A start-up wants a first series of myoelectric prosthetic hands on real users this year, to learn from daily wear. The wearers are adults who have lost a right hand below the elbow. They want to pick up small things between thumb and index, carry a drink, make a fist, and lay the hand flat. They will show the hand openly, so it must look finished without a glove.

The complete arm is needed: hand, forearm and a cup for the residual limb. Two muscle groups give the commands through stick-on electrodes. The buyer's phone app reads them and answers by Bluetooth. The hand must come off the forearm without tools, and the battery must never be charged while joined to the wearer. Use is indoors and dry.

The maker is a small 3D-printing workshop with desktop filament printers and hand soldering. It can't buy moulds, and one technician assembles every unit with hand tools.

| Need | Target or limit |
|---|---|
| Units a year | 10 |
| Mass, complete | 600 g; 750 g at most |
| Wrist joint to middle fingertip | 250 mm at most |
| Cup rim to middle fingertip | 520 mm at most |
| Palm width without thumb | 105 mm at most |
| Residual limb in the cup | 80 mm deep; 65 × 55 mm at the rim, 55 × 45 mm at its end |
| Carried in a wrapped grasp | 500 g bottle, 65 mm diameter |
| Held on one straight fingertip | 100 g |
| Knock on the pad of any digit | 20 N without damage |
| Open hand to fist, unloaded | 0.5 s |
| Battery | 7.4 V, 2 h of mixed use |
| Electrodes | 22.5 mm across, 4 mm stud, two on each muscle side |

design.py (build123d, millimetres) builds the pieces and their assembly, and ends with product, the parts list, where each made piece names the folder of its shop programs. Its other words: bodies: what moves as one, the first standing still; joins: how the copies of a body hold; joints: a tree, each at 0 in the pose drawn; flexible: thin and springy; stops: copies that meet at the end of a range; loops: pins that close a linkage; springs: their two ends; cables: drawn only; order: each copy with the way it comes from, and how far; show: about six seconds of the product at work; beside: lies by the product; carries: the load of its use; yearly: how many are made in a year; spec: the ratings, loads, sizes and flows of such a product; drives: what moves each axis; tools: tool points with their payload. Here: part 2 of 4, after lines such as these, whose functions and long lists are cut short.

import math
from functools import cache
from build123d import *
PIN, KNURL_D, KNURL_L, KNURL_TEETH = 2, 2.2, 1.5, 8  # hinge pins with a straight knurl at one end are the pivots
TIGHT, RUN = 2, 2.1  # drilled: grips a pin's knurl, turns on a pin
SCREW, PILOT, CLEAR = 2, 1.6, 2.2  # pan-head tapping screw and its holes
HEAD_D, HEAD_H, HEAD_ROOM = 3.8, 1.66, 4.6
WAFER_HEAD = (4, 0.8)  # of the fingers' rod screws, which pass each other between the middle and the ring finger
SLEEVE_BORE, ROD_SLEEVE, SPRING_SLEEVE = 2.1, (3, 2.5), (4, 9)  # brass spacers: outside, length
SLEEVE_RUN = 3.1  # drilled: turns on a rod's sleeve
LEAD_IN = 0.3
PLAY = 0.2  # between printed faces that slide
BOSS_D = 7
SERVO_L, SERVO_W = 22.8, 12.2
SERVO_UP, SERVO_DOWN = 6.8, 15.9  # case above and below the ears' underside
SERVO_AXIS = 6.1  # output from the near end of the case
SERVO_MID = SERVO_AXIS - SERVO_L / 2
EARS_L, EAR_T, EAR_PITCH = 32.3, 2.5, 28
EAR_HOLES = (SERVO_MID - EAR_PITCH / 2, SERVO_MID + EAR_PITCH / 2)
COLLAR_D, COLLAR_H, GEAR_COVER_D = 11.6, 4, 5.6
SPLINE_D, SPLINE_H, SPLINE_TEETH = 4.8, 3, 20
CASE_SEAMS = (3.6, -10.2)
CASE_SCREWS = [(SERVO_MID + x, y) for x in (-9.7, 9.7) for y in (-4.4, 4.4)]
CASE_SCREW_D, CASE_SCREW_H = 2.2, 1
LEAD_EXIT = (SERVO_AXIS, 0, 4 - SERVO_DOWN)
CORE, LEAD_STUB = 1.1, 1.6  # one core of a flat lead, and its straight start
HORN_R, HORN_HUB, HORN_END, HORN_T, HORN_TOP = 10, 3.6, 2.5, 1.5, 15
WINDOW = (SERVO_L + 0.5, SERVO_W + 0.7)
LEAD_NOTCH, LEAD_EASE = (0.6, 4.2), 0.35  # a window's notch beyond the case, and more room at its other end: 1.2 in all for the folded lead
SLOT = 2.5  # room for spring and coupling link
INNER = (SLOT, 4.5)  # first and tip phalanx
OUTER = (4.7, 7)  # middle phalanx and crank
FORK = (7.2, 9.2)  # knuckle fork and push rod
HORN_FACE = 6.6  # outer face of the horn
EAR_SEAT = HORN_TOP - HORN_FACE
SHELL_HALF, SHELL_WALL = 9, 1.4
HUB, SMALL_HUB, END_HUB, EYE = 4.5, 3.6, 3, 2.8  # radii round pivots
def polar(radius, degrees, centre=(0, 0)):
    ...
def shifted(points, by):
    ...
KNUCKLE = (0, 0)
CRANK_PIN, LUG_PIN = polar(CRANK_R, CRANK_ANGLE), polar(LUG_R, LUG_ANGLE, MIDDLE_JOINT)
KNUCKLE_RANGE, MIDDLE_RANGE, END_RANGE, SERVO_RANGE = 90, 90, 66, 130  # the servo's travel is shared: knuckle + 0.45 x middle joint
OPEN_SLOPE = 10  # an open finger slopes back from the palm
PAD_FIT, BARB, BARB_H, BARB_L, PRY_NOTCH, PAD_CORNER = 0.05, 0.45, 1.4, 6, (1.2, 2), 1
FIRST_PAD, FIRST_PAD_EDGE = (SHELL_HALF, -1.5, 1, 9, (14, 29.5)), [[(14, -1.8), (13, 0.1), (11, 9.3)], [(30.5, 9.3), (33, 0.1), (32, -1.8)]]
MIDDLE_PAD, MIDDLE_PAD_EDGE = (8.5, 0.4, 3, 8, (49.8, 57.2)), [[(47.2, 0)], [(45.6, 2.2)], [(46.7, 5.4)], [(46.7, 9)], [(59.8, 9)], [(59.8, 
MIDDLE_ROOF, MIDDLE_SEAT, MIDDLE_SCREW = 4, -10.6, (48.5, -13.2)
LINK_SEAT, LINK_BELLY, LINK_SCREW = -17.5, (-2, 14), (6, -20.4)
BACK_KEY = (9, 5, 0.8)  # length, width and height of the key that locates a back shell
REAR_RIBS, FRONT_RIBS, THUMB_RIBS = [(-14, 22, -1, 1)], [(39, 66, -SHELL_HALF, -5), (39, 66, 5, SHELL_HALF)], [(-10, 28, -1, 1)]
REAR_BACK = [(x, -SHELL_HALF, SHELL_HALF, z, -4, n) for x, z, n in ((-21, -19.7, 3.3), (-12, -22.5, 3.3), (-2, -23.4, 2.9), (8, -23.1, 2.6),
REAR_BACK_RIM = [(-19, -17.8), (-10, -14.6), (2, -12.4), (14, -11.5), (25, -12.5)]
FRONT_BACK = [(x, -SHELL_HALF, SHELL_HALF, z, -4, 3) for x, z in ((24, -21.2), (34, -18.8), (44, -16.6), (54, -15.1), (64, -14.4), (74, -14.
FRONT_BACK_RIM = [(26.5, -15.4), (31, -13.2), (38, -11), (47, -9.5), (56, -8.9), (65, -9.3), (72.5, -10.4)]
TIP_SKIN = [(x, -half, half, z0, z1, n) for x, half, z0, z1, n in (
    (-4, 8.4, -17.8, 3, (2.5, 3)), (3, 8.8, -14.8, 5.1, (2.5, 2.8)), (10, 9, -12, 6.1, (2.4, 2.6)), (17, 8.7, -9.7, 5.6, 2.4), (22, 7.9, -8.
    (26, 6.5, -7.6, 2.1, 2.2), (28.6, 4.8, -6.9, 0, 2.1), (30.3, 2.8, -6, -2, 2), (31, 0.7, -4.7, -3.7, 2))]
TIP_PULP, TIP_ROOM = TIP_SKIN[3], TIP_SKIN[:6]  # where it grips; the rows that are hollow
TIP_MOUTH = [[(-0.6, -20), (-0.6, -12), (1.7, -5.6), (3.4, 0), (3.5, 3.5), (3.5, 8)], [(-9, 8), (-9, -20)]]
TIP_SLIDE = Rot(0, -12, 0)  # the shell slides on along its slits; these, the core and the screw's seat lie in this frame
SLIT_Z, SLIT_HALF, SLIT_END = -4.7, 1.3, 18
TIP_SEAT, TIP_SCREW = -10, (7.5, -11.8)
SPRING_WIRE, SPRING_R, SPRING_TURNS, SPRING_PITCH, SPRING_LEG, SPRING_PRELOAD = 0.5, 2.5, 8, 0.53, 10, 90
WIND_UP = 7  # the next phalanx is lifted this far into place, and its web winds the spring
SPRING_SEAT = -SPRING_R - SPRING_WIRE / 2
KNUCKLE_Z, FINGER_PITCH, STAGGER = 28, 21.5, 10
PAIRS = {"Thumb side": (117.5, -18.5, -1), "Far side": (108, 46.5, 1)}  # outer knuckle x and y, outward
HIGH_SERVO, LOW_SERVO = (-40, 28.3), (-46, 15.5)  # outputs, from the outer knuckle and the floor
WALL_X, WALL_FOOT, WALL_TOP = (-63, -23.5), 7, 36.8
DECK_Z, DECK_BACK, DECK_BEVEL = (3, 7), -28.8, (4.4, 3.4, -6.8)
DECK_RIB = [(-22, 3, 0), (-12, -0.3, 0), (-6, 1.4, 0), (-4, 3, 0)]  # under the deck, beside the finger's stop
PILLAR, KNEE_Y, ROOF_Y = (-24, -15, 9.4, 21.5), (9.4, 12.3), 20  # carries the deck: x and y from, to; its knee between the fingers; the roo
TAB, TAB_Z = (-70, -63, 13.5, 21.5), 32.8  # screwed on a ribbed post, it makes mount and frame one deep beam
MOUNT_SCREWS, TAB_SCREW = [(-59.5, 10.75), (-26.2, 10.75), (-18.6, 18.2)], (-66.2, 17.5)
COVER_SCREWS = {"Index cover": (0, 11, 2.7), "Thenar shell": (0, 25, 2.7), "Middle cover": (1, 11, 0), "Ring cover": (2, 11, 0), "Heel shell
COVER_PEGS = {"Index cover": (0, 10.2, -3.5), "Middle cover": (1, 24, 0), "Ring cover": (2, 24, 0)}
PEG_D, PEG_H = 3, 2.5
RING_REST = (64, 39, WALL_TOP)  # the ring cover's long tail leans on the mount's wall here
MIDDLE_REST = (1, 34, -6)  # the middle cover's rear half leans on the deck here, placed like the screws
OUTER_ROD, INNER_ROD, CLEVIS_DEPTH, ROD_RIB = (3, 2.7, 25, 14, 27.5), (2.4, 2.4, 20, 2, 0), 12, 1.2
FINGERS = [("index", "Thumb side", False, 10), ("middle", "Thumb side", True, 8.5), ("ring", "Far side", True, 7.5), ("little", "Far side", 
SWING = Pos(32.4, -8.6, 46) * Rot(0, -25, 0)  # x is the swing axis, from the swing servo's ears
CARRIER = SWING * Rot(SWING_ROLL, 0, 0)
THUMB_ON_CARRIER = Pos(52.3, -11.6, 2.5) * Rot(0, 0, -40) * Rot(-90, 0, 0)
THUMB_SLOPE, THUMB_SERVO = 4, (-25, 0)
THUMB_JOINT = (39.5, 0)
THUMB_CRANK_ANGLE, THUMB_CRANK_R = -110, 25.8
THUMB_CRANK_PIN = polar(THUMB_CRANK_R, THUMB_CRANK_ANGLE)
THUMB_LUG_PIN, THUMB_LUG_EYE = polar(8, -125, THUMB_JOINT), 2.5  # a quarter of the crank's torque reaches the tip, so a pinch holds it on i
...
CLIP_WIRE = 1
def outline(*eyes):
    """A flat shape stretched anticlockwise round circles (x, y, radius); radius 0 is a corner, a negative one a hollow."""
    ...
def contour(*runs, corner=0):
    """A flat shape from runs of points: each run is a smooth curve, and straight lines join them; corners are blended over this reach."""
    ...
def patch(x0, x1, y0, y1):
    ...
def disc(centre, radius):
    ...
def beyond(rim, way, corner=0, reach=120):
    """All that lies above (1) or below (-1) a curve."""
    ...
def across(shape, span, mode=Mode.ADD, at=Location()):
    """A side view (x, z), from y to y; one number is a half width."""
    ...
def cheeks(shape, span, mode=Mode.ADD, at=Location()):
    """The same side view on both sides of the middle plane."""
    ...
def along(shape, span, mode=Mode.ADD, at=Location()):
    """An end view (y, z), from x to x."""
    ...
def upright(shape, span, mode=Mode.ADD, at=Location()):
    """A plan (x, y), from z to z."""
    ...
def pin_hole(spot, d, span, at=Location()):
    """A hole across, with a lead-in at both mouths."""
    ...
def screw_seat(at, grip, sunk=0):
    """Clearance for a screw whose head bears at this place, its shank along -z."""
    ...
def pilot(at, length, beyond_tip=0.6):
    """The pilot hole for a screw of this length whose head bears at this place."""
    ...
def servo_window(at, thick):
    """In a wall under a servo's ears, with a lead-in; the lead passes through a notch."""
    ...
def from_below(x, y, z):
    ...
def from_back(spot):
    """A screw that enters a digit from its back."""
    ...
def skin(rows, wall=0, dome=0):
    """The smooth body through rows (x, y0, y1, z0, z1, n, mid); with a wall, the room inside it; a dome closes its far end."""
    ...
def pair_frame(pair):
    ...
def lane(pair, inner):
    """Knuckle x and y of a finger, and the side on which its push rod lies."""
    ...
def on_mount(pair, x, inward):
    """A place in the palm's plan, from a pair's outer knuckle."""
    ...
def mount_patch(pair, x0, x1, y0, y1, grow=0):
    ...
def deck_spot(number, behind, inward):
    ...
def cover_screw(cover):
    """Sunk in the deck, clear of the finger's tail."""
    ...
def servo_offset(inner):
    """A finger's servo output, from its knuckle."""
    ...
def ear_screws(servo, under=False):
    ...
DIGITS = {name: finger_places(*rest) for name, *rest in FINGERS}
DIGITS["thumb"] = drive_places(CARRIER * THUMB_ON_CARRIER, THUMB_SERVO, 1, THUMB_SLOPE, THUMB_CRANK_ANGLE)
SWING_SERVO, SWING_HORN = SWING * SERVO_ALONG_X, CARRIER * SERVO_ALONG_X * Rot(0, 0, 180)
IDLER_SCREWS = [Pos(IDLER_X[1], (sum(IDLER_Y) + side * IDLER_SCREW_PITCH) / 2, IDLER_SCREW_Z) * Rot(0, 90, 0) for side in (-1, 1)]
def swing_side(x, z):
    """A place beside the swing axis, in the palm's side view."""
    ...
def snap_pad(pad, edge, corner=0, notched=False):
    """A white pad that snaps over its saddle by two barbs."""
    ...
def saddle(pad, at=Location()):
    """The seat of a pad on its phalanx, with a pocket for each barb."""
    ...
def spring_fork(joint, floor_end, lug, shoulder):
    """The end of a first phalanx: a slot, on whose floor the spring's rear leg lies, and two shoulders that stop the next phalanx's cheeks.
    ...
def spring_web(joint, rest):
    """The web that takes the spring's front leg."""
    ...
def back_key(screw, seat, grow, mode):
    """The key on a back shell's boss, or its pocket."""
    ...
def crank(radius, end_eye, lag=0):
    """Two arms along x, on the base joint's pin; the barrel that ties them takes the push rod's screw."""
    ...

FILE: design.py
def push_rod(length, side, sizes):
    """Bowed to pass the horn's hub and the knuckle; a clevis takes the horn, a flat eye turns on a sleeve that is screwed tight to the crank"""
    bow, half, thin, taper, bevel = sizes
    bend, neck, eye = min(HORN_R - 2, length / 3), max(length - thin, CLEVIS_DEPTH + 1), EYE + LEAD_IN
    width = (FORK[1] - 6, FORK[1])
    with BuildPart() as part:
        spine = [(0, 0, EYE), (bend, -bow, half), (length - bend, -bow, half), (length, 0, eye)]
        for a, b in zip(spine, spine[1:]):
            across(outline(a, b), (width[0], width[1] + ROD_RIB))
        for ends in ((-eye, bevel or CLEVIS_DEPTH / 2), (length - eye, length + 2 * eye)):
            across(patch(*ends, -10, 10), (FORK[1], FORK[1] + 2 * ROD_RIB), Mode.SUBTRACT)
        if bevel:  # where it passes the back shell
            along(outline((FORK[1] - 0.7, -bow - half, 0), (FORK[1], -bow - half, 0), (FORK[1], 2 - bow - half, 0)), (-eye, bevel), Mode.SUBTRACT)
        upright(contour([(neck, 0)], [(length + 5, 0)], [(length + 5, FORK[0])], [(neck + taper, FORK[0])], [(neck, width[0])]), (-10, 10), Mode.SUBTRACT)
        across(outline((-5, -8, 0), (CLEVIS_DEPTH - 6, -8, 0), (CLEVIS_DEPTH, 5, 0), (-5, 5, 0)), (HORN_FACE - HORN_T - PLAY, HORN_FACE + PLAY), Mode.SUBTRACT)
        pin_hole((0, 0), TIGHT, width)
        pin_hole((length, 0), SLEEVE_RUN, FORK)
        if side < 0:
            mirror(about=Plane.XZ, mode=Mode.REPLACE)
    return part.part


def finger_rod(number):
    _, pair, inner, _ = FINGERS[number]
    return push_rod(math.hypot(*servo_offset(inner)), lane(pair, inner)[2], INNER_ROD if inner else OUTER_ROD)


def make_index_rod():
    return finger_rod(0)


def make_middle_rod():
    return finger_rod(1)


def make_ring_rod():
    return finger_rod(2)


def make_little_rod():
    return finger_rod(3)


def make_torsion_spring():
    half = SPRING_TURNS * SPRING_PITCH / 2
    with BuildPart() as part:
        across(disc((0, 0), SPRING_R + SPRING_WIRE / 2), half + SPRING_WIRE / 2)
        across(disc((0, 0), SPRING_R - SPRING_WIRE / 2), half + 1, Mode.SUBTRACT)
        for way in (-1, 1):
            along(disc((-way * half, -SPRING_R), SPRING_WIRE / 2 - 0.002), (0, way * SPRING_LEG))
    return part.part


def make_first_pad():
    return snap_pad(FIRST_PAD, FIRST_PAD_EDGE)


def make_middle_pad():
    return snap_pad(MIDDLE_PAD, MIDDLE_PAD_EDGE, PAD_CORNER, notched=True)


def back_shell(rows, edge, screw, seat, ribs, relief=None, eye=None):
    """A trough on the back of a link, keyed to it and held by one sunk screw."""
    with BuildPart() as room:
        add(skin(rows, SHELL_WALL))
        upright(disc((screw[0], 0), BOSS_D / 2), (seat - 12, seat), Mode.SUBTRACT)
        for rib in ribs:
            upright(patch(*rib), (seat - 12, seat - PLAY), Mode.SUBTRACT)
    with BuildPart() as part:
        add(skin(rows))
        add(room.part, mode=Mode.SUBTRACT)
        across(edge, SHELL_HALF + 1, Mode.INTERSECT)
        if relief:
            upright(outline(*relief), (seat - 12, 0), Mode.SUBTRACT)
        if eye:
            across(disc(eye, EYE + LEAD_IN), OUTER[1] + LEAD_IN, Mode.SUBTRACT)
        back_key(screw, seat, 0, Mode.ADD)
        screw_seat(from_back(screw), seat - screw[1] + BACK_KEY[2], sunk=4)
    return part.part


def make_rear_back_shell():
    return back_shell(REAR_BACK, beyond(REAR_BACK_RIM, -1, SHELL_CORNER), LINK_SCREW, LINK_SEAT, REAR_RIBS, eye=CRANK_PIN)


def make_front_back_shell():
    return back_shell(FRONT_BACK, beyond(FRONT_BACK_RIM, -1, SHELL_CORNER), MIDDLE_SCREW, MIDDLE_SEAT, FRONT_RIBS)


def tip_shell(outside, inside, screw, seat, at=Location()):
    """A cap that slides over the tip's core along this frame's x, with a flat seat for its screw."""
    with BuildPart() as room:
        add(inside)
        upright(patch(screw[0] - BOSS_D / 2 - 1, screw[0] + BOSS_D / 2 + 1, -BOSS_D / 2, BOSS_D / 2), (seat - 12, seat), Mode.SUBTRACT, at)
    with BuildPart() as part:
        add(outside)
        add(room.part, mode=Mode.SUBTRACT)
        screw_seat(at * from_back(screw), seat - screw[1], sunk=4)
    return part.part


def make_tip_shell():
    with BuildPart() as part:
        add(tip_shell(skin(TIP_SKIN), skin(TIP_ROOM, SHELL_WALL), TIP_SCREW, TIP_SEAT, TIP_SLIDE))
        across(contour(*TIP_MOUTH), SHELL_HALF + 2, Mode.SUBTRACT)
        across(outline((-SLIT_END, SLIT_Z, SLIT_HALF), (SLIT_END, SLIT_Z, SLIT_HALF)), SHELL_HALF + 2, Mode.SUBTRACT, TIP_SLIDE)
    return part.part


def finger_mount(pair):
    """A wall for two servos, one above the other, and on a pillar a deck with two knuckle forks."""
    low, high = (KNUCKLE_Z + z for z in DECK_Z)
    bent = math.radians(KNUCKLE_RANGE - OPEN_SLOPE)
    foot, stop = ((HUB - z * math.cos(bent)) / math.sin(bent) for z in DECK_Z)  # the deck's edge stops the bent finger
    wall, floor = (EAR_SEAT, FINGER_PITCH - EAR_SEAT), FLOOR_Z[1]
    with BuildPart() as part:
        across(contour([(WALL_X[0], WALL_FOOT)], [(WALL_X[1], WALL_FOOT)], [(WALL_X[1], KNUCKLE_Z - 8)], [(-HUB, KNUCKLE_Z - 1)], [(-HUB, high)], [(WALL_X[0], high)]), wall)
        across(contour([(WALL_X[0], TAB_Z)], [(DECK_BACK + 2, TAB_Z)], [(DECK_BACK + 2, high)], [(DECK_BACK, WALL_TOP)], [(WALL_X[0], WALL_TOP)]), (wall[0], ROOF_Y))
        upright(patch(TAB[0], TAB[1] + 2, *TAB[2:]), (TAB_Z, WALL_TOP))
        upright(patch(*PILLAR), (floor, high))
        across(outline((PILLAR[1], floor, 0), (-HUB, KNUCKLE_Z - 1, 0), (PILLAR[1], KNUCKLE_Z - 1, 0)), KNEE_Y)
        across(outline((PILLAR[1], KNUCKLE_Z - 7, 0), (STAGGER, KNUCKLE_Z, SMALL_HUB + PLAY), (PILLAR[1], low, 0)), (FINGER_PITCH - FORK[1], FINGER_PITCH - FORK[0]))
        for x, y in ((0, 0), (STAGGER, FINGER_PITCH)):
            at = Pos(0, y, 0)
            across(outline((DECK_BACK, low, 0), (x - foot, low, 0), (x - stop, high, 0), (DECK_BACK, high, 0)), FORK[1], at=at)
            across(disc((x, KNUCKLE_Z), HUB + LEAD_IN), FORK[0], Mode.SUBTRACT, at)
            cheeks(outline((DECK_BACK, KNUCKLE_Z + 1, 0), (x - 8, KNUCKLE_Z - 1.6, 0), (x, KNUCKLE_Z, SMALL_HUB + PLAY), (x - stop, high, 0), (DECK_BACK, high, 0)), FORK, at=at)
            cheeks(outline(*shifted(DECK_RIB, (x, KNUCKLE_Z))), (INNER[1] + 0.6, FORK[0]), at=at)
            pin_hole((x, KNUCKLE_Z), TIGHT, FORK[1], at)
        along(outline((-FORK[1], high - DECK_BEVEL[1], 0), (DECK_BEVEL[0] - FORK[1], high, 0), (-FORK[1], high, 0)), (DECK_BACK, DECK_BEVEL[2]), Mode.SUBTRACT)
        for (x, z), y, way in zip((HIGH_SERVO, LOW_SERVO), wall, (1, -1)):
            servo_window(Pos(x, y, z) * Rot(way * 90, 0, 90 - way * 90), wall[1] - wall[0])
            for hole in EAR_HOLES:
                pin_hole((x + way * hole, z), PILOT, wall)
        for spot in MOUNT_SCREWS:
            pilot(from_below(*spot, MOUNT_SCREW_Z), 8)
        screw_seat(Pos(*TAB_SCREW, WALL_TOP), WALL_TOP - TAB_Z)
        if PAIRS[pair][2] > 0:
            mirror(about=Plane.XZ, mode=Mode.REPLACE)
        palm = pair_frame(pair).inverse()
        upright(disc(BACK_SCREWS[list(PAIRS).index(pair) - 2], CLEAR / 2), (WALL_FOOT, floor + 1), Mode.SUBTRACT, palm)  # for the tip of a back shell's screw
        for cover in [cover for cover, seat in COVER_SCREWS.items() if FINGERS[seat[0]][1] == pair]:
            screw_seat(palm * cover_screw(cover), POST_FLOOR, sunk=high - low - POST_FLOOR)
            if cover in COVER_PEGS:
                upright(disc(deck_spot(*COVER_PEGS[cover])[:2], PEG_D / 2 + PLAY), (high - PEG_H - PLAY, high + 1), Mode.SUBTRACT, palm)
    return part.part


def idler_key(grow, mode, at=Location()):
    """The upright key that locates the idler arm on its lug, or its groove."""
    half, middle = IDLER_KEY[0] / 2 + grow, sum(IDLER_Y) / 2
    along(patch(middle - half, middle + half, IDLER_SEAT[0] - grow, IDLER_SEAT[1] + grow), (IDLER_X[0], IDLER_X[0] + IDLER_KEY[1] + 2 * grow), mode, at)


def make_thumb_side_mount():
    """Its roof carries the lug for the thumb's idler arm, tied to the deck."""
    palm = pair_frame("Thumb side").inverse()
    ledge, top = IDLER_SEAT
    span = tuple(SWING.position.Y + y for y in IDLER_Y)
    servo_end, deck = (PAIRS["Thumb side"][0] + x for x in (HIGH_SERVO[0] + SERVO_AXIS + LEAD_NOTCH[0], DECK_BACK + 2))
    roof = HIGH_SERVO[1] + WINDOW[1] / 2
    with BuildPart() as part:
        add(finger_mount("Thumb side"))
        across(contour([(LUG_X[0], roof)], [(LUG_X[1], roof)], [(LUG_X[1], swing_side(IDLER_X[0], top)[1])], [swing_side(IDLER_X[0], top)],
                       [swing_side(IDLER_X[0] - 9, top)], [(LUG_X[0], WALL_TOP)]), span, at=palm)
        across(patch(IDLER_X[0], 2 * IDLER_X[0], ledge, 0), 2 * IDLER_Y[1], Mode.SUBTRACT, palm * SWING)
        across(contour([(servo_end, KNUCKLE_Z + DECK_Z[0])], [(deck, KNUCKLE_Z + DECK_Z[0])], [(deck, KNUCKLE_Z + DECK_Z[1])], [(deck - 2, WALL_TOP)], [(servo_end, WALL_TOP)]), span, at=palm)
        idler_key(0, Mode.ADD, palm * SWING)
        for screw in IDLER_SCREWS:
            pilot(palm * SWING * screw, 12)
    return part.part


def make_far_side_mount():
    return finger_mount("Far side")


# ================================================================ thumb
def make_thumb_phalanx():
    spine = [(*KNUCKLE, SMALL_HUB + PLAY), *THUMB_BAR, (*THUMB_JOINT, SMALL_HUB + PLAY)]
    with BuildPart() as part:
        for a, b in zip(spine, spine[1:]):
            across(outline(a, b), INNER[1])
        across(disc(THUMB_CROSS_PIN, EYE - PLAY), INNER[1])
        across(outline(*THUMB_TAIL), INNER[1], at=Rot(0, -THUMB_SLOPE, 0))
        saddle(THUMB_PAD, THUMB_PAD_FRAME)
        spring_fork(THUMB_JOINT, HUB + 1.5, (*THUMB_LUG_PIN, THUMB_LUG_EYE + PLAY), THUMB_SHOULDER)
        across(disc(THUMB_LUG_PIN, THUMB_LUG_EYE + LEAD_IN), INNER[1], Mode.SUBTRACT)
        pin_hole(KNUCKLE, RUN, INNER[1])
        pin_hole(THUMB_CROSS_PIN, TIGHT, INNER[1])
    return part.part


def make_thumb_crank():
    return crank(THUMB_CRANK_R, EYE + PLAY)


def make_thumb_link():
    x, spine = THUMB_LINK_SCREW[0], [(*THUMB_CRANK_PIN, EYE), *THUMB_LINK_BENDS, (*THUMB_LUG_PIN, THUMB_LUG_EYE)]
    with BuildPart() as part:
        for a, b in zip(spine, spine[1:]):
            across(outline(a, b), INNER[1])
        across(patch(x - BOSS_D, x + BOSS_D, THUMB_LINK_SEAT, THUMB_LINK_SEAT + 8), INNER[1])
        across(patch(x - BOSS_D, x + BOSS_D, THUMB_LINK_SEAT - 2, THUMB_LINK_SEAT), OUTER[0], Mode.SUBTRACT)
        back_key(THUMB_LINK_SCREW, THUMB_LINK_SEAT, PLAY, Mode.SUBTRACT)
        pilot(from_back(THUMB_LINK_SCREW), 8)
        for spot in (THUMB_CRANK_PIN, THUMB_LUG_PIN):
            pin_hole(spot, RUN, INNER[1])
    return part.part


def make_thumb_tip():
    leg_room = [(0, SPRING_SEAT, 0), (SPRING_LEG + 1, SPRING_SEAT, 0), (SPRING_LEG + 1, SPRING_SEAT + 1.5, 0), (3, WIND_UP, 0), (0, WIND_UP, 0)]
    with BuildPart() as part:
        across(outline(*THUMB_CORE), OUTER[0] + PLAY / 2, at=THUMB_TIP_FRAME)
        across(outline(*shifted(leg_room, THUMB_JOINT)), SLOT, Mode.SUBTRACT)
        spring_web(THUMB_JOINT, THUMB_WEB)
        cheeks(outline((*THUMB_JOINT, SMALL_HUB), (*THUMB_LUG_PIN, THUMB_LUG_EYE + PLAY), THUMB_CHEEK[1]), OUTER)
        cheeks(outline(*THUMB_CHEEK), OUTER)
        pilot(THUMB_TIP_FRAME * from_back(THUMB_TIP_SCREW), 8)
        for spot in (THUMB_JOINT, THUMB_LUG_PIN):
            pin_hole(spot, TIGHT, OUTER[1])
    return part.part


def make_thumb_rod():
    return push_rod(math.hypot(*THUMB_SERVO), 1, INNER_ROD)


def make_thumb_pad():
    return snap_pad(THUMB_PAD, THUMB_PAD_EDGE, PAD_CORNER)


def make_thumb_back_shell():
    return back_shell(THUMB_BACK, contour(*THUMB_BACK_EDGE), THUMB_LINK_SCREW, THUMB_LINK_SEAT, THUMB_RIBS, THUMB_BACK_RELIEF)


def make_thumb_tip_shell():
    with BuildPart() as part:
        add(tip_shell(skin(THUMB_TIP_SKIN, 0, THUMB_TIP_DOME), skin(THUMB_TIP_SKIN, SHELL_WALL, THUMB_TIP_DOME), THUMB_TIP_SCREW, THUMB_TIP_SEAT))
        across(contour(*THUMB_TIP_MOUTH), SHELL_HALF + 2, Mode.SUBTRACT)
        upright(outline(*THUMB_TIP_NOTCH), (THUMB_TIP_SEAT - 12, THUMB_TIP_SEAT), Mode.SUBTRACT)
    return part.part


def closed_stop():
    """Two places on the phalanx's palm-side edge when the thumb is closed."""
    x, z, radius = THUMB_BAR[0]
    edge = math.degrees(math.atan2(z, x) + math.asin((radius - SMALL_HUB - PLAY) / math.hypot(x, z))) + THUMB_BASE_RANGE - THUMB_SLOPE
    return [(*polar(reach, edge, polar(SMALL_HUB + PLAY, edge + 90)), 0) for reach in NOSE_FACE]


def make_thumb_carrier():
    """Turns on the swing servo's horn and, at its other end, on an idler pin between two cheeks; holds the thumb servo and the thumb's base fork."""
    at, seat = THUMB_ON_CARRIER, EAR_T - EAR_SEAT
    plate, room, middle = (seat, seat + CARRIER_T), IDLER_EYE + PLAY, THUMB_SERVO[0] + SERVO_MID
    (rear, front), (under, over), pin_end = BRIDGE_X, BRIDGE_Z, IDLER_PIN_X + IDLER_PIN[0]
    with BuildPart() as part:
        across(outline(*CARRIER_PLATE), plate, at=at)
        upright(outline(*CARRIER_WING), (WING_UNDER, at.position.Z + FORK[1]))
        along(outline((0, 0, HORN_HUB + FLANGE_WALL), (HORN_R - 1, 0, HORN_END + FLANGE_WALL)), FLANGE_X)
        along(outline((0, 0, room + PLAY), (0, room, room + PLAY)), (IDLER_PIN_X - PLAY, pin_end))
        along(outline((0, 0, HORN_HUB + HORN_FIT), (HORN_R, 0, HORN_END + HORN_FIT)), (0, HORN_TOP), Mode.SUBTRACT)
        along(disc((0, 0), HEAD_ROOM / 2), (0, HORN_TOP + 1.3), Mode.SUBTRACT)
        for length, depth in ((WINDOW[0], plate[1]), (EARS_L + 2 * PLAY, seat)):
            across(patch(middle - length / 2, middle + length / 2, -WINDOW[1] / 2, WINDOW[1] / 2), (-SERVO_DOWN, depth), Mode.SUBTRACT, at)
        across(outline((*THUMB_SERVO, COLLAR_D / 2 + LEAD_IN), (THUMB_SERVO[0] - COLLAR_D / 2, 0, GEAR_COVER_D / 2 + 1.2)), (plate[1], FORK[0]), Mode.SUBTRACT, at)
        across(patch(*CARRIER_HAUNCH), (-FORK[1], at.position.Z - WING_UNDER), at=at)
        across(patch(*BRIDGE_X, *BRIDGE_Z), FORK[1], at=at)
        across(outline((front, SMALL_HUB / 2, 0), *closed_stop(), (-1, over, 0), (front, over, 0)), INNER[1], at=at)
        across(outline(*CARRIER_UPPER), (-FORK[1], -FORK[0]), at=at)
        across(outline((rear, under, 0), (*KNUCKLE, HUB), (front, over, 0), (rear, over, 0)), FORK, at=at)
        along(outline((0, 0, room), (0, -2 * HORN_R, room), (2 * HORN_R, 0, room)), (IDLER_X[0] - PLAY / 2, IDLER_X[1] + PLAY / 2), Mode.SUBTRACT)
        along(disc((0, 0), IDLER_PIN[1] / 2), (IDLER_PIN_X - 1, pin_end + HORN_R), Mode.SUBTRACT)
        pin_hole(KNUCKLE, TIGHT, FORK[1], at)
        for screw in ear_screws(CARRIER.inverse() * DIGITS["thumb"]["servo"], under=True):
            pilot(screw, 7)
    return part.part


def make_idler_arm():
    """A flat arm from the thumb-side mount to the carrier's pin; it keeps the carrier on its horn and takes the thumb's thrust both ways."""
    ledge, top = IDLER_SEAT
    with BuildPart() as part:
        along(outline((0, 0, IDLER_EYE), (*IDLER_KNEE, IDLER_EYE)), IDLER_X)
        along(outline((*IDLER_KNEE, IDLER_EYE), (IDLER_Y[0], ledge, 0), (IDLER_Y[1], ledge, 0), (IDLER_Y[1], top - 2, 0)), IDLER_X)
        idler_key(PLAY / 2, Mode.SUBTRACT)
        pin_hole((0, 0), SLEEVE_RUN, IDLER_X, Rot(0, 0, -90))
        for screw in IDLER_SCREWS:
            screw_seat(screw, IDLER_X[1] - IDLER_X[0])
    return part.part


# ================================================================ palm
def mount_screws():
    return [from_below(*on_mount(pair, *spot), MOUNT_SCREW_Z) for pair in PAIRS for spot in MOUNT_SCREWS]


def tab_screws():
    return [Pos(*on_mount(pair, *TAB_SCREW), WALL_TOP) for pair in PAIRS]


def back_screws():
    return [from_below(x, y, BACK_SCREW_Z + FLOOR_STEP[1] * (x < FLOOR_STEP[0])) for x, y in BACK_SCREWS]


def post_screws(posts):
    return [from_below(x, y, z - POST_FLOOR) for x, y, z in posts]

def make_palm_frame():
    """A floor with grooves and ribbed posts for the finger mounts, the swing servo's bracket, two tenons for the wrist and posts for the shells."""
    low, high = FLOOR_Z
    step, rise = FLOOR_STEP
    corner = [swing_side(x, z) for x, z in ((0, -BRACKET_HALF), (0, BRACKET_HALF), (-BRACKET_T, BRACKET_HALF), (-BRACKET_T, -BRACKET_HALF))]
    with BuildPart() as part:
        upright(outline(*FLOOR_PLAN), (low, high + rise))
        across(contour([(step, high + rise)], [(step + rise, high)], [(4 * step, high)], [(4 * step, high + rise)]), 60, Mode.SUBTRACT)
        across(contour([(0, low)], [(step, low)], [(step - rise, low + rise)], [(0, low + rise)]), 60, Mode.SUBTRACT)
        for pair in PAIRS:
            upright(mount_patch(pair, *WALL_X, EAR_SEAT, FINGER_PITCH - EAR_SEAT, PLAY), (WALL_FOOT, high + 1), Mode.SUBTRACT)
        for x, y, z in HEEL_POSTS:
            upright(disc((x, y), POST_D / 2), (POST_FOOT, z))
        add(skin(PALM_SKIN, PALM_WALL + LEAD_IN), mode=Mode.INTERSECT)
        pier = tuple(SWING.position.Y + y for y in BRACKET_Y)
        across(contour([(corner[3][0], high - 1)], [(corner[0][0] + rise, high - 1)], *[[p] for p in corner]), pier)
        along(outline((BRACKET_Y[0], -1, 0), (BRACKET_Y[0] + WRIST_CORNER, BRACKET_HALF, 0), (BRACKET_Y[0], BRACKET_HALF, 0)), (-BRACKET_T, 0), Mode.SUBTRACT, SWING)
        upright(Pos(0, LEAD_IN) * contour(*THENAR_PLAN), (THENAR_ROOM, 2 * PALM_MID), Mode.SUBTRACT)
        across(patch(WRIST_L, corner[0][0], high, TENON[2][0] + rise), GUSSET_Y)
        servo_window(SWING_SERVO, BRACKET_T)
        length, tenons, tenon_z = TENON
        near, far = (on_mount(pair, *TAB_SCREW) for pair in PAIRS)
        for ends in ((near, (corner[0][0], near[1])), (far, (corner[0][0], pier[1] - RIB)), (far, (WRIST_L + RIB / 2, sum(tenons[1]) / 2))):
            upright(outline(*[(*spot, RIB / 2) for spot in ends]), (high - 1, TAB_Z))
        for pair in PAIRS:
            upright(mount_patch(pair, TAB[0], TAB[1] - PLAY, *TAB[2:]), (high - 1, TAB_Z))
            upright(mount_patch(pair, *TAB, PLAY), (TAB_Z, 2 * PALM_MID), Mode.SUBTRACT)
        for span in tenons:
            across(patch(WRIST_L, WRIST_L + rise, high, tenon_z[1] - rise), span)
            across(patch(WRIST_L - length, WRIST_L + rise, *tenon_z), span)
        pin_hole(SIDE_PIN, RUN, tenons[1])
        upright(disc(WRIST_PIN, RUN / 2), (tenon_z[0] - 1, tenon_z[1] + 1), Mode.SUBTRACT)
        for x, y, z in THENAR_POSTS:  # ledges on the pier
            upright(outline((x, y, BOSS_D / 2 - 0.5), (corner[0][0] - 2, pier[0] + 2, BOSS_D / 2)), (z - 2 * POST_FLOOR, z))
        upright(patch(0, FLANGE_X[1], BRACKET_Y[0] - LEAD_IN, BRACKET_Y[1]), (-BRACKET_HALF, 0), Mode.SUBTRACT, SWING)
        for screw in post_screws(THENAR_POSTS + HEEL_POSTS):
            screw_seat(screw, POST_FLOOR)
            upright(disc((0, 0), POST_BORE / 2), (0, PALM_MID * 2), Mode.SUBTRACT, screw)
        for screw in ear_screws(SWING_SERVO):
            pilot(screw, 7)
        for screw in tab_screws():
            pilot(screw, 12)
        for screw in mount_screws() + [from_below(x, y, WRIST_SCREW_Z) for x, y in WRIST_SCREWS]:
            screw_seat(screw, rise, sunk=rise)
        for screw in back_screws():
            pilot(screw, 6, rise)
    return part.part


def make_wrist_block():
    """Its plate slides sideways into the forearm's channel; the flange is the grip for that, and the lock screw enters the pocket in the plate's lower edge."""
    floor = FLOOR_Z[1] + FLOOR_STEP[1]
    length, tenons, tenon_z = TENON
    with BuildPart() as part:
        across(contour([(0, floor)], [(WRIST_L, floor)], [(WRIST_L, WRIST_TOP[1])], [(0, WRIST_TOP[0])]), WRIST_HALF)
        chamfer(part.edges().filter_by(Axis.X).group_by(Axis.Z)[0], WRIST_CORNER)
        chamfer(part.faces().sort_by(Axis.Z)[-1].edges().filter_by(Axis.Y, reverse=True), WRIST_CORNER / 2)
        along(patch(-NECK[1] / 2, NECK[1] / 2, WRIST_Z - NECK[2] / 2, WRIST_Z + NECK[2] / 2), (-NECK[0], 0))
        with BuildSketch(Plane.YZ.offset(-NECK[0])) as plate:
            with Locations((0, WRIST_Z)):
                Rectangle(*T_PLATE[1:])
            chamfer(plate.vertices(), T_CORNER)
        extrude(amount=-T_PLATE[0])
        chamfer(part.edges().group_by(Axis.X)[0], 2 * LEAD_IN)
        back = -NECK[0] - T_PLATE[0]
        along(disc((0, WRIST_Z), WRIST_PEG[0] / 2), (back - WRIST_PEG[1], back))
        chamfer(part.edges().group_by(Axis.X)[0], 2 * LEAD_IN)
        across(patch(LOCK[0] - M3_CLEAR / 2, -NECK[0], floor, WRIST_Z + LOCK[2] + LOCK_L + 0.5), (LOCK[1] - M3_CLEAR / 2, LOCK[1] + M3_CLEAR / 2), Mode.SUBTRACT)
        along(outline(*FLANGE), FLANGE_T)
        along(outline(*FLANGE_RIB), FLANGE_T)
        upright(outline(*WRIST_EAR), EAR_Z)
        y, z, wide, high = FLANGE_WINDOW
        along(outline(*[(y + a * (wide / 2 - 1), z + b * (high / 2 - 1), 1) for a, b in ((-1, -1), (1, -1), (1, 1), (-1, 1))]), (FLANGE_T[0] - 1, FLANGE_T[1] + 1), Mode.SUBTRACT)
        for y0, y1 in tenons:
            across(patch(WRIST_L - length - PLAY, WRIST_L + 1, tenon_z[0] - PLAY, tenon_z[1] + PLAY), (y0 - PLAY, y1 + PLAY), Mode.SUBTRACT)
        across(disc(SIDE_PIN, TIGHT / 2), (0, WRIST_HALF), Mode.SUBTRACT)
        upright(disc(WRIST_PIN, TIGHT / 2), (WRIST_PIN_TOP - 20, WRIST_TOP[1] + 1), Mode.SUBTRACT)
        for x, y in WRIST_SCREWS:
            pilot(from_below(x, y, WRIST_SCREW_Z), 8)
    return part.part


def palm_cover(name, plan, rim=None, posts=(), rests=(), lining=None):
    """A white cover cut from the palm's skin, on bosses (x, y, underside) with pilot holes and on a locating peg."""
    posts, pegs = [*posts, deck_spot(*COVER_SCREWS[name])], [deck_spot(*COVER_PEGS[name])] if name in COVER_PEGS else []
    with BuildPart() as room:
        add(skin(PALM_SKIN, PALM_WALL))
        if lining:
            add(lining, mode=Mode.SUBTRACT)
        for x, y, z in (*posts, *pegs, *rests):
            upright(disc((x, y), BOSS_D / 2 - 0.75), (z, z + 20), Mode.SUBTRACT)
    with BuildPart() as part:
        add(skin(PALM_SKIN))
        upright(contour(*plan, corner=SHELL_CORNER), (PALM_MID - 1, 70), Mode.INTERSECT)
        if rim:
            across(beyond(rim, 1), 80, Mode.INTERSECT)
        add(room.part, mode=Mode.SUBTRACT)
        for x, y, z in pegs:
            upright(disc((x, y), PEG_D / 2), (z - PEG_H, z))
        for x, y, z in posts:
            pilot(from_below(x, y, z), COVER_THREAD)
    return part.part


def make_thenar_shell():
    with BuildPart() as tail:
        across(patch(*THENAR_TAIL), (-60, 0))
        add(skin(PALM_SKIN, WING_WALL), mode=Mode.SUBTRACT)
    return palm_cover("Thenar shell", THENAR_PLAN, THENAR_RIM, THENAR_POSTS, lining=tail.part)


def make_heel_shell():
    return palm_cover("Heel shell", HEEL_PLAN, HEEL_RIM, HEEL_POSTS)


def make_index_cover():
    return palm_cover("Index cover", INDEX_PLAN)


def make_middle_cover():
    return palm_cover("Middle cover", MIDDLE_PLAN, rests=[deck_spot(*MIDDLE_REST)])


def make_ring_cover():
    return palm_cover("Ring cover", RING_PLAN, rests=[RING_REST])


def make_back_shell():
    with BuildPart() as wing:
        across(patch(*BACK_WING), (-60, 0))
        add(skin(PALM_SKIN, WING_WALL), mode=Mode.SUBTRACT)
    with BuildPart() as room:
        add(skin(PALM_SKIN, PALM_WALL))
        add(wing.part, mode=Mode.SUBTRACT)
        across(patch(*WING_STOP), (-60, -WRIST_HALF - PLAY), Mode.SUBTRACT)
        for screw in back_screws():
            upright(disc((0, 0), BOSS_D / 2), (BACK_SCREW_Z - FLOOR_Z[0], 6), Mode.SUBTRACT, screw)
    with BuildPart() as part:
        add(skin(PALM_SKIN))
        across(contour(BACK_RIM, BACK_FRONT, [(BACK_FRONT[-1][0], -1), (BACK_RIM[0][0], -1)], corner=SHELL_CORNER), 80, Mode.INTERSECT)
        upright(contour(*BACK_PLAN), (-1, 60), Mode.INTERSECT)
        add(room.part, mode=Mode.SUBTRACT)
        across(beyond(shifted(HEEL_RIM, (0, -SEAM)), 1), (0, 80), Mode.SUBTRACT)
        across(disc(BACK_NOTCH[:2], BACK_NOTCH[2]), (-60, -20), Mode.SUBTRACT)
        for screw in back_screws():
            screw_seat(screw, FLOOR_Z[0], sunk=6)
    return part.part


# ================================================================ bought parts
def make_servo_case():
    with BuildPart() as part:
        with Locations((SERVO_MID, 0, (SERVO_UP - SERVO_DOWN) / 2)):
            Box(SERVO_L, SERVO_W, SERVO_UP + SERVO_DOWN)
        fillet(part.edges().filter_by(Axis.Z), 0.6)
        for z in CASE_SEAMS:
            with BuildSketch(Plane.XY.offset(z)):
                with Locations((SERVO_MID, 0)):
                    Rectangle(SERVO_L + 1, SERVO_W + 1)
                    Rectangle(SERVO_L - 0.5, SERVO_W - 0.5, mode=Mode.SUBTRACT)
            extrude(amount=0.25, mode=Mode.SUBTRACT)
        with BuildSketch():
            with Locations((SERVO_MID, 0)):
                RectangleRounded(EARS_L, SERVO_W, 1)
            with Locations(*[(x, 0) for x in EAR_HOLES]):
                Circle(CLEAR / 2, mode=Mode.SUBTRACT)
        extrude(amount=EAR_T)
        top = SERVO_UP + COLLAR_H
        upright(disc((0, 0), COLLAR_D / 2), (SERVO_UP, top))
        upright(disc((-COLLAR_D / 2 - 0.8, 0), GEAR_COVER_D / 2), (SERVO_UP, top))
        upright(disc((0, 0), SPLINE_D / 2 + 0.05), (top - 2, top), Mode.SUBTRACT)
        for spot in CASE_SCREWS:
            upright(disc(spot, CASE_SCREW_D / 2), (-SERVO_DOWN, CASE_SCREW_H - SERVO_DOWN), Mode.SUBTRACT)
        with Locations(LEAD_EXIT):
            Box(3, 3 * CORE + 0.6, CORE + 0.6, mode=Mode.SUBTRACT)
    return part.part


def make_servo_case_screw():
    with BuildPart() as part:
        upright(disc((0, 0), CASE_SCREW_D / 2), (0, CASE_SCREW_H))
        for turn in (0, 90):
            Box(1.4, 0.3, 1, rotation=(0, 0, turn), mode=Mode.SUBTRACT)
    return part.part


def make_servo_output():
    top = SERVO_UP + COLLAR_H + SPLINE_H
    with BuildPart() as part:
        upright(disc((0, 0), SPLINE_D / 2), (top - SPLINE_H - 2, top))
        with Locations((0, 0, top - SPLINE_H / 2 + 0.2)):
            with PolarLocations(SPLINE_D / 2, SPLINE_TEETH):
                Box(0.5, 0.3, SPLINE_H - 0.4, mode=Mode.SUBTRACT)
    return part.part


def make_servo_horn():
    """The supplied arm, cut off beyond its 10 mm hole, which is drilled for a pin; its centre screw is drawn with it"""
    low = SERVO_UP + COLLAR_H + 0.5
    with BuildPart() as part:
        upright(disc((0, 0), HORN_HUB), (low, HORN_TOP - HORN_T))
        upright(outline((0, 0, HORN_HUB), (HORN_R, 0, HORN_END)), (HORN_TOP - HORN_T, HORN_TOP))
        upright(disc((HORN_R, 0), RUN / 2), (low, HORN_TOP), Mode.SUBTRACT)
        upright(disc((0, 0), SPLINE_D / 2), (low, low + SPLINE_H - 0.5), Mode.SUBTRACT)
        upright(disc((0, 0), 1.8), (HORN_TOP, HORN_TOP + 1))
    return part.part


def make_pin(length, d=PIN):
    """The knurled end, at z = 0, goes in last."""
    with BuildPart() as part:
        Cylinder(d / 2, length, align=(Align.CENTER, Align.CENTER, Align.MIN))
        chamfer(part.edges().filter_by(GeomType.CIRCLE), 0.2)
        with BuildSketch(Plane.XY.offset(0.2)):
            with PolarLocations(d / 2 - 0.05, KNURL_TEETH):
                RegularPolygon((KNURL_D - PIN) / 2 + 0.05, 4)
        extrude(amount=KNURL_L - 0.2)
    return part.part


def make_sleeve(d, length):
    with BuildPart() as part:
        upright(disc((0, 0), d / 2) - disc((0, 0), SLEEVE_BORE / 2), (-length, 0))
        if d == SPRING_SLEEVE[0]:
            chamfer(part.edges().filter_by(GeomType.CIRCLE), LEAD_IN)
    return part.part


def make_screw(length):
    with BuildPart() as part:
        with BuildSketch(Plane.XZ):
            Polygon((0, -length), (0.2, -length), (SCREW / 2, 1.6 - length), (SCREW / 2, 0), (HEAD_D / 2, 0), (HEAD_D / 2, 0.96), (1.3, HEAD_H), (0, HEAD_H), align=None)
        revolve(axis=Axis.Z)
        with Locations((0, 0, HEAD_H)):
            for turn in (0, 90):
                Box(2, 0.5, 1.8, rotation=(0, 0, turn), mode=Mode.SUBTRACT)
    return part.part


def make_rod_screw():
    d, height = WAFER_HEAD
    with BuildPart() as part:
        with BuildSketch(Plane.XZ):
            Polygon((0, -8), (0.2, -8), (SCREW / 2, -6.4), (SCREW / 2, 0), (d / 2, 0), (d / 2, height - 0.2), (d / 2 - 0.2, height), (0, height), align=None)
        revolve(axis=Axis.Z)
        with Locations((0, 0, height)):
            for turn in (0, 90):
                Box(1.6, 0.4, 1.2, rotation=(0, 0, turn), mode=Mode.SUBTRACT)
    return part.part


def make_switch():
    with BuildPart() as part:
        upright(patch(-10.5, 10.5, -7.5, 7.5), (0, 2))
        upright(patch(-9.5, 9.5, -6.35, 6.35), (-11, 0))
        across(contour([(-8, 2)], [(8, 2)], [(8, 5)], [(0, 3.2)], [(-8, 3)]), 5)
        for way in (-1, 1):
            across(contour([(way * 9.4, -PANEL_T - 0.05)], [(way * 10.1, -PANEL_T - 0.05)], [(way * 9.4, -9)]), 2)  # sprung wings
            upright(patch(way * 3.5 - 0.4, way * 3.5 + 0.4, -2.4, 2.4), (-17, -11))
    return part.part


def make_button():
    with BuildPart() as part:
        upright(disc((0, 0), 3.5), (-PANEL_T, 3))
        upright(disc((0, 0), 4.75), (-14, -PANEL_T))
        upright(disc((0, 0), 2), (3, 8))
        for way in (-1, 1):
            upright(patch(way * 2.5 - 0.5, way * 2.5 + 0.5, -0.3, 0.3), (-19, -14))
    return part.part


def make_button_nut():
    with BuildPart() as part:
        with BuildSketch():
            RegularPolygon(5, 6, major_radius=False)
            Circle(3.5, mode=Mode.SUBTRACT)
        extrude(amount=2)
    return part.part


def make_insert():
    with BuildPart() as part:
        upright(disc((0, 0), INSERT[0] / 2) - disc((0, 0), M3 / 2), (-INSERT[1], 0))
    return part.part


def make_socket_screw():
    head, cone = M3_CONE
    with BuildPart() as part:
        with BuildSketch(Plane.XZ):
            Polygon((0, -8), (1.2, -8), (M3 / 2, -7.7), (M3 / 2, -cone), (head / 2, 0), (0, 0), align=None)
        revolve(axis=Axis.Z)
        with BuildSketch():
            RegularPolygon(1, 6, major_radius=False)
        extrude(amount=-1.1, mode=Mode.SUBTRACT)
    return part.part


def make_lock_screw():
    d, height = LOCK_HEAD
    with BuildPart() as part:
        upright(disc((0, 0), M3 / 2), (-LOCK_L, 0))
        chamfer(part.edges().group_by(Axis.Z)[0], 0.4)
        upright(disc((0, 0), d / 2), (0, height))
        with PolarLocations(d / 2, 24):
            Box(0.5, 0.5, 2 * height + 1, rotation=(0, 0, 45), mode=Mode.SUBTRACT)
    return part.part


def make_grommet():
    hole, bore, panel = GROMMET
    with BuildPart() as part:
        upright(disc((0, 0), hole / 2 + 1.5), (-panel - 1.5, 1.5))
        upright(disc((0, 0), hole) - disc((0, 0), hole / 2), (-panel, 0), Mode.SUBTRACT)
        upright(disc((0, 0), bore / 2), (-4, 2), Mode.SUBTRACT)
    return part.part


def make_cable_tie():
    """Drawn tight round the electrodes' wires behind the grommet, it takes a pull on them"""
    bundle = 1.5 * CLIP_WIRE
    with BuildPart() as part:
        upright(disc((0, 0), bundle + 1), (0, 2.5))
        upright(patch(-2.2, 2.2, bundle + 0.2, bundle + 3.7), (0, 4))
        upright(disc((0, 0), bundle), (0, 4), Mode.SUBTRACT)
    return part.part


def make_pack():
    with BuildPart() as part:
        Box(*PACK, align=(Align.CENTER, Align.CENTER, Align.MIN))
        fillet(part.edges().filter_by(Axis.X), 3)
    return part.part


def make_plug():
    """Three sockets at 2.54 pitch, each with a window for its lance; two bevelled edges are its key."""
    with BuildPart() as part:
        Box(*PLUG, align=(Align.CENTER, Align.CENTER, Align.MIN))
        chamfer(part.edges().filter_by(Axis.X).group_by(Axis.Z)[0], PLUG_KEY)
        with Locations(*[(PLUG[0] / 2, k * 2.54, PLUG[2] / 2) for k in (-1, 0, 1)]):
            Box(12, 1, 1, mode=Mode.SUBTRACT)
        with Locations(*[(PLUG_LANCE[0], k * 2.54, PLUG[2]) for k in (-1, 0, 1)]):
            Box(*PLUG_LANCE[1:], mode=Mode.SUBTRACT)
    return part.part


def vh_row(pins):
    """Half the length of a JST VH housing, and the places of its contacts."""
    return (pins - 1) * VH_PITCH / 2 + VH_END, [((k - (pins - 1) / 2) * VH_PITCH, 0) for k in range(pins)]


def vh_header(pins, side_entry=False):
    """A wafer with square posts and a locking ramp; a side-entry header's tails are bent down into the board."""
    (half, posts), (post, tip) = vh_row(pins), VH_POST
    with BuildPart() as part:
        upright(patch(-half, half, *VH_Y), (0, VH_WAFER))
        along(contour(*[[p] for p in VH_LOCK]), (1.2 - half, half - 1.2))
        for spot in posts:
            upright(Pos(*spot) * centred(post, post), (-VH_SIDE_ENTRY if side_entry else -VH_TAIL, tip))
            if side_entry:
                across(Pos(spot[0], -VH_SIDE_ENTRY) * centred(post, post), (VH_Y[0] - VH_TAIL, post / 2))
    return part.part


def vh_plug(pins):
    """The crimp housing, as it sits on its header; pressing the latch's tail lifts its hook off the ramp."""
    (half, posts), (post, tip) = vh_row(pins), VH_POST
    with BuildPart() as part:
        upright(patch(-half, half, VH_Y[0], VH_Y[1] - PLAY / 2), (VH_WAFER, VH_MATED))
        along(contour(*[[p] for p in VH_LATCH]), (-VH_LATCH_W / 2, VH_LATCH_W / 2))
        for spot in posts:
            upright(Pos(*spot) * centred(post, post), (VH_WAFER, tip + PLAY), Mode.SUBTRACT)
            upright(disc(spot, PACK_WIRE / 2 + PLAY), (tip + 1, VH_MATED), Mode.SUBTRACT)
    return part.part


def make_pack_header():
    return vh_header(VH_PINS["pack"])


def make_pack_plug():
    return vh_plug(VH_PINS["pack"])


def make_switch_header():
    return vh_header(VH_PINS["switch"], side_entry=True)


def make_switch_plug():
    return vh_plug(VH_PINS["switch"])


def make_arm_band():
    wide, high = STRAP_Y + STRAP_T / 2, BAND_HIGH / 2
    with BuildPart() as part:
        with BuildSketch(Plane.YZ):
            RectangleRounded(2 * wide, 2 * high, high - STRAP_W / 2 - 1)
            RectangleRounded(2 * (wide - STRAP_T), 2 * (high - STRAP_T), high - STRAP_W / 2 - 1 - STRAP_T, mode=Mode.SUBTRACT)
        extrude(amount=BAND_W)
    return part.part


def make_side_strap():
    """Folded round the arm band and round the cuff's bar, and pressed on itself between them at the length that the wearer needs."""
    (thick, bar), start = STRAP_BAR, MOUTH[0] - BAND_X
    eyes = [[(x, 0, (STRAP_T + PLAY) / 2) for x in (0, BAND_W)], [(x, 0, (bar + PLAY) / 2) for x in (start + 1, start + thick - bar / 2)]]
    with BuildPart() as part:
        spine = [(x, y, r + STRAP_T) for x, y, r in (*eyes[0], (BAND_W + thick, 0, 0), (start - 2 * thick, 0, 0), *eyes[1])]
        for a, b in zip(spine, spine[1:]):
            upright(outline(a, b), (-STRAP_W / 2, STRAP_W / 2))
        for eye in eyes:
            upright(outline(*eye), (-STRAP_W / 2, STRAP_W / 2), Mode.SUBTRACT)
    return part.part


def make_tape():
    with BuildPart() as part:
        Box(*TAPE, align=(Align.CENTER, Align.CENTER, Align.MIN))
        fillet(part.edges().filter_by(Axis.X), 1)
        with Locations((0, 0, PLUG[2] / 2)):
            Box(TAPE[0], 3 * CORE + 0.6, CORE + 0.4, mode=Mode.SUBTRACT)
    return part.part


def make_electrode():
    with BuildPart() as part:
        upright(disc((0, 0), ELECTRODE_D / 2), (0, ELECTRODE_T))
    return part.part


def make_electrode_stud():
    with BuildPart() as part:
        upright(disc((0, 0), STUD_D / 2), (ELECTRODE_T, ELECTRODE_T + STUD_H))
        fillet(part.edges().group_by(Axis.Z)[-1], 1.2)
        upright(disc((0, 0), STUD_BASE / 2), (ELECTRODE_T, ELECTRODE_T + 0.5))
    return part.part


def make_clip():
    """Lies on its side with the stud between its jaws; its tail is in the boot."""
    with BuildPart() as part:
        for side in (-1, 1):
            upright(contour(*[[(x, side * y)] for x, y in JAW]), (-JAW_H / 2, JAW_H / 2))
            with Locations(*[(x, side * (JAW[0][1] - 0.2)) for x in JAW_TEETH]):
                Box(0.6, 0.6, JAW_H, rotation=(0, 0, 45), mode=Mode.SUBTRACT)
        upright(disc((0, 0), STUD_D / 2), (-JAW_H, JAW_H), Mode.SUBTRACT)
        upright(patch(JAW[1][0] - 0.5, BOOT[3][0], -JAW[2][1], JAW[2][1]), (-JAW_H / 2, JAW_H / 2))
    return part.part


def make_boot():
    with BuildPart() as part:
        add(skin(BOOT))
        upright(patch(0, BOOT[3][0], -JAW[2][1], JAW[2][1]), (-JAW_H / 2, JAW_H / 2), Mode.SUBTRACT)
        along(disc((0, 0), CLIP_WIRE / 2 + 0.1), (0, BOOT[-1][0] + 1), Mode.SUBTRACT)
    return part.part


# ================================================================ forearm
def toward_elbow(x, spot):
    """A screw along the forearm, its head at x."""
    return Pos(x, *spot) * Rot(0, 90, 0)


def toward_wrist(x, spot):
    return Pos(x, *spot) * Rot(0, -90, 0)


def forearm_shell_screws(shell):
    front, rear = SHELL_SCREWS[shell]
    return [toward_elbow(FRONT_PLATE[1], spot) for spot in front] + [toward_wrist(BULKHEAD[1] - BULKHEAD_GRIP, spot) for spot in rear]


def block_screws():
    return [END_BLOCK * toward_elbow(BLOCK_GRIP - BLOCK_L, spot) for spot in BLOCK_SCREWS]


def shell_boss(spot, x, grow=0):
    """The end view of a boss that stands inward from a shell."""
    centre = (ARM_CENTRE, min(ARM_SKIN, key=lambda row: abs(row[0] - x))[4] / 2)
    return outline((*spot, BOSS_D / 2 - 0.5 + grow), (*[c + 1.5 * (p - c) for p, c in zip(spot, centre)], BOSS_D / 2 + grow))


def boss_spans(shell):
    front, rear = SHELL_SCREWS[shell]
    return [(spot, (FRONT_PLATE[0] - SHELL_BOSS_L, FRONT_PLATE[0])) for spot in front] + [(spot, (BULKHEAD[1], BULKHEAD[1] + SHELL_BOSS_L)) for spot in rear]


def centred(length, width):
    return patch(-length / 2, length / 2, -width / 2, width / 2)


def mid_arm(x0, x1, half):
    """A plan about the forearm's middle."""
    return patch(x0, x1, ARM_CENTRE - half, ARM_CENTRE + half)


def both_sides(corners):
    """An end view (from the forearm's middle, z), and its mirror image."""
    return [contour(*[[(ARM_CENTRE + side * y, z)] for y, z, *_ in corners]) for side in (-1, 1)]


def skin_window(grow=0):
    """The side view of the electrodes' windows."""
    (x, z), (length, high) = SKIN_WINDOW_AT, SKIN_WINDOW
    return outline(*[(x + way * (length - high) / 2, z, high / 2 + grow) for way in (-1, 1)])


def forearm_shell(name, above, far=0, seats=(), openings=()):
    """One of three long shells, cut from the forearm's skin along the seams and screwed between front plate and bulkhead.

    seats: place, outline, hole and thickness of each flat seat for a bought part.
    """
    plan = contour(SHELL_ENDS, [(ELBOW_X, 60), (ELBOW_X, -40)])
    if far:
        plan = (plan & beyond(shifted(TOP_SEAM, (0, far * SEAM / 2)), far)).faces()[0]
        plan = plan.fillet_2d(SHELL_CORNER, plan.vertices().sort_by_distance(TOP_SEAM[-1])[:1])
    with BuildPart() as room:
        add(skin(ARM_SKIN, ARM_WALL))
        for spot, span in boss_spans(name):
            along(shell_boss(spot, span[0]), span, Mode.SUBTRACT)
    with BuildPart() as part:
        add(skin(ARM_SKIN))
        upright(plan, (-1, 80), Mode.INTERSECT)
        across(beyond(shifted(SIDE_SEAM, (0, above * SEAM / 2)), above), 80, Mode.INTERSECT)
        add(room.part, mode=Mode.SUBTRACT)
        across(skin_window(WINDOW_BORDER), 80, Mode.SUBTRACT)
        along(centred(*[2 * half + 1 for half in BLOCK_HALF]), (-BLOCK_L - 0.3, 0), Mode.SUBTRACT, END_BLOCK)
        for screw in forearm_shell_screws(name):
            pilot(screw, 8)
        for at, seat, hole, thick in seats:
            upright(seat, (-thick - 2, 5), Mode.SUBTRACT, at)
            upright(Face(seat.outer_wire().offset_2d(SEAT_RIM)) - hole, (-thick, 0), at=at)
        for opening in openings:
            upright(opening, (-1, BAY_FLOOR[0]), Mode.SUBTRACT)
    return part.part


def make_near_forearm_shell():
    return forearm_shell("Near forearm shell", 1, -1, [(BUTTON_AT, disc((0, 0), 6.5), disc((0, 0), BUTTON_HOLE / 2), PANEL_T)])


def make_far_forearm_shell():
    return forearm_shell("Far forearm shell", 1, 1)


def make_under_forearm_shell():
    hole, _, panel = GROMMET
    seats = [(SWITCH_AT, centred(21.6, 15.6), centred(*SWITCH_CUTOUT), PANEL_T), (GROMMET_AT, disc((0, 0), hole / 2 + 2), disc((0, 0), hole / 2), panel)]
    return forearm_shell("Under forearm shell", -1, 0, seats, [mid_arm(*HATCH_X, HATCH_HALF), mid_arm(HATCH_X[1] - 1, HATCH_X[1] + HATCH_SLOT[0], HATCH_SLOT[1])])


def make_battery_hatch():
    """Over the pack and the plugs: its tongue goes under the shell, and two legs snap over the sills of the bay's walls."""
    rear, front = HATCH_X[0] + LEAD_IN, HATCH_X[1] - LEAD_IN
    reach, half, *tongue_z = HATCH_TONGUE
    *leg_x, foot, thick = HATCH_LEG
    face, sill = BAY_HALF - PLAY / 2, BAY_WINDOWS[3][2] + PLAY / 2
    crest = BAY_HALF + HATCH_BARB
    leg = [(face - thick, foot), (face, foot), (face, sill - PLAY), (crest, sill + HATCH_BARB - PLAY / 2), (crest, sill + 1), (face - 0.3, sill + 3), (face - thick, sill + 3)]
    pack_x = (PACK_AT.position.X - PACK[0] / 2, PACK_AT.position.X + PACK[0] / 2)
    with BuildPart() as room:
        add(skin(ARM_SKIN, ARM_WALL))
        for side in (-1, 1):
            y = ARM_CENTRE + side * HATCH_RIBS
            upright(patch(rear - 1, pack_x[1], y - 0.8, y + 0.8), (0, PACK_AT.position.Z), Mode.SUBTRACT)
        for rim in both_sides([(BAY_HALF + PLAY, 0), (HATCH_HALF + 1, 0), (HATCH_HALF + 1, BAY_Z[0]), (BAY_HALF + PLAY, BAY_Z[0])]):
            along(rim, (pack_x[0], front + 1), Mode.SUBTRACT)
    with BuildPart() as part:
        add(skin(ARM_SKIN))
        upright(mid_arm(rear, front, HATCH_HALF - LEAD_IN), (-1, BAY_Z[0]), Mode.INTERSECT)
        add(room.part, mode=Mode.SUBTRACT)
        upright(mid_arm(rear, rear + 2 * reach, half), (tongue_z[0] - 1, tongue_z[1]))
        upright(mid_arm(rear - reach, rear, half), tongue_z)
        for side in both_sides(leg):
            along(side, leg_x)
    return part.part


def on_curve(points, x):
    """The height at x of the smooth curve through these points."""
    return Edge.make_spline([Vector(p) for p in points]).find_intersection_points(Axis((x, 0, 0), (0, 1, 0)))[0].Y


@cache
def arm_row(x, inset):
    """The forearm's section at x, this far under its skin."""
    sides = [on_curve([(row[0], row[i]) for row in ARM_SKIN], x) + (inset if i % 2 else -inset) for i in range(1, 5)]
    return (x, *sides, ARM_SKIN[0][5])


def under_skin(x, inset, side, seam):
    """A point under the forearm's skin: on the near (-1) or far (1) side at the height seam, or on top (0) at that y."""
    _, y0, y1, z0, z1, n = arm_row(x, inset)
    y, wide, z, high = (y0 + y1) / 2, (y1 - y0) / 2, (z0 + z1) / 2, (z1 - z0) / 2
    if side:
        return (x, y + side * wide * (1 - abs((seam - z) / high) ** n) ** (1 / n), seam)
    return (x, seam, z + high * (1 - abs((seam - y) / wide) ** n) ** (1 / n))


def seam_rail(seam, side):
    """A bevelled bar that follows a seam from the bulkhead to the front plate; its bead stands in the seam."""
    beside, sections = Vector(0, 0, 1) if side else Vector(0, 1, 0), []
    for k in range(RAIL_SECTIONS):
        x = BULKHEAD[0] + (FRONT_PLATE[1] - BULKHEAD[0]) * k / (RAIL_SECTIONS - 1)
        middle = on_curve(seam, x)
        crest = Vector(under_skin(x, BEAD[1], side, middle))
        one, other = ([crest + beside * way * BEAD[0], *[under_skin(x, inset, side, middle + way * aside) for aside, inset in RAIL]] for way in (1, -1))
        sections.append(Wire.make_polygon(one + other[::-1]))
    return Solid.make_loft(sections)

def tray_window(grow=0):
    return Face(Wire.make_polygon([(ARM_CENTRE + y + grow * math.copysign(1, y), z + grow * math.copysign(1, z - BOARD_AT.position.Z)) for y, z in TRAY_WINDOW]))
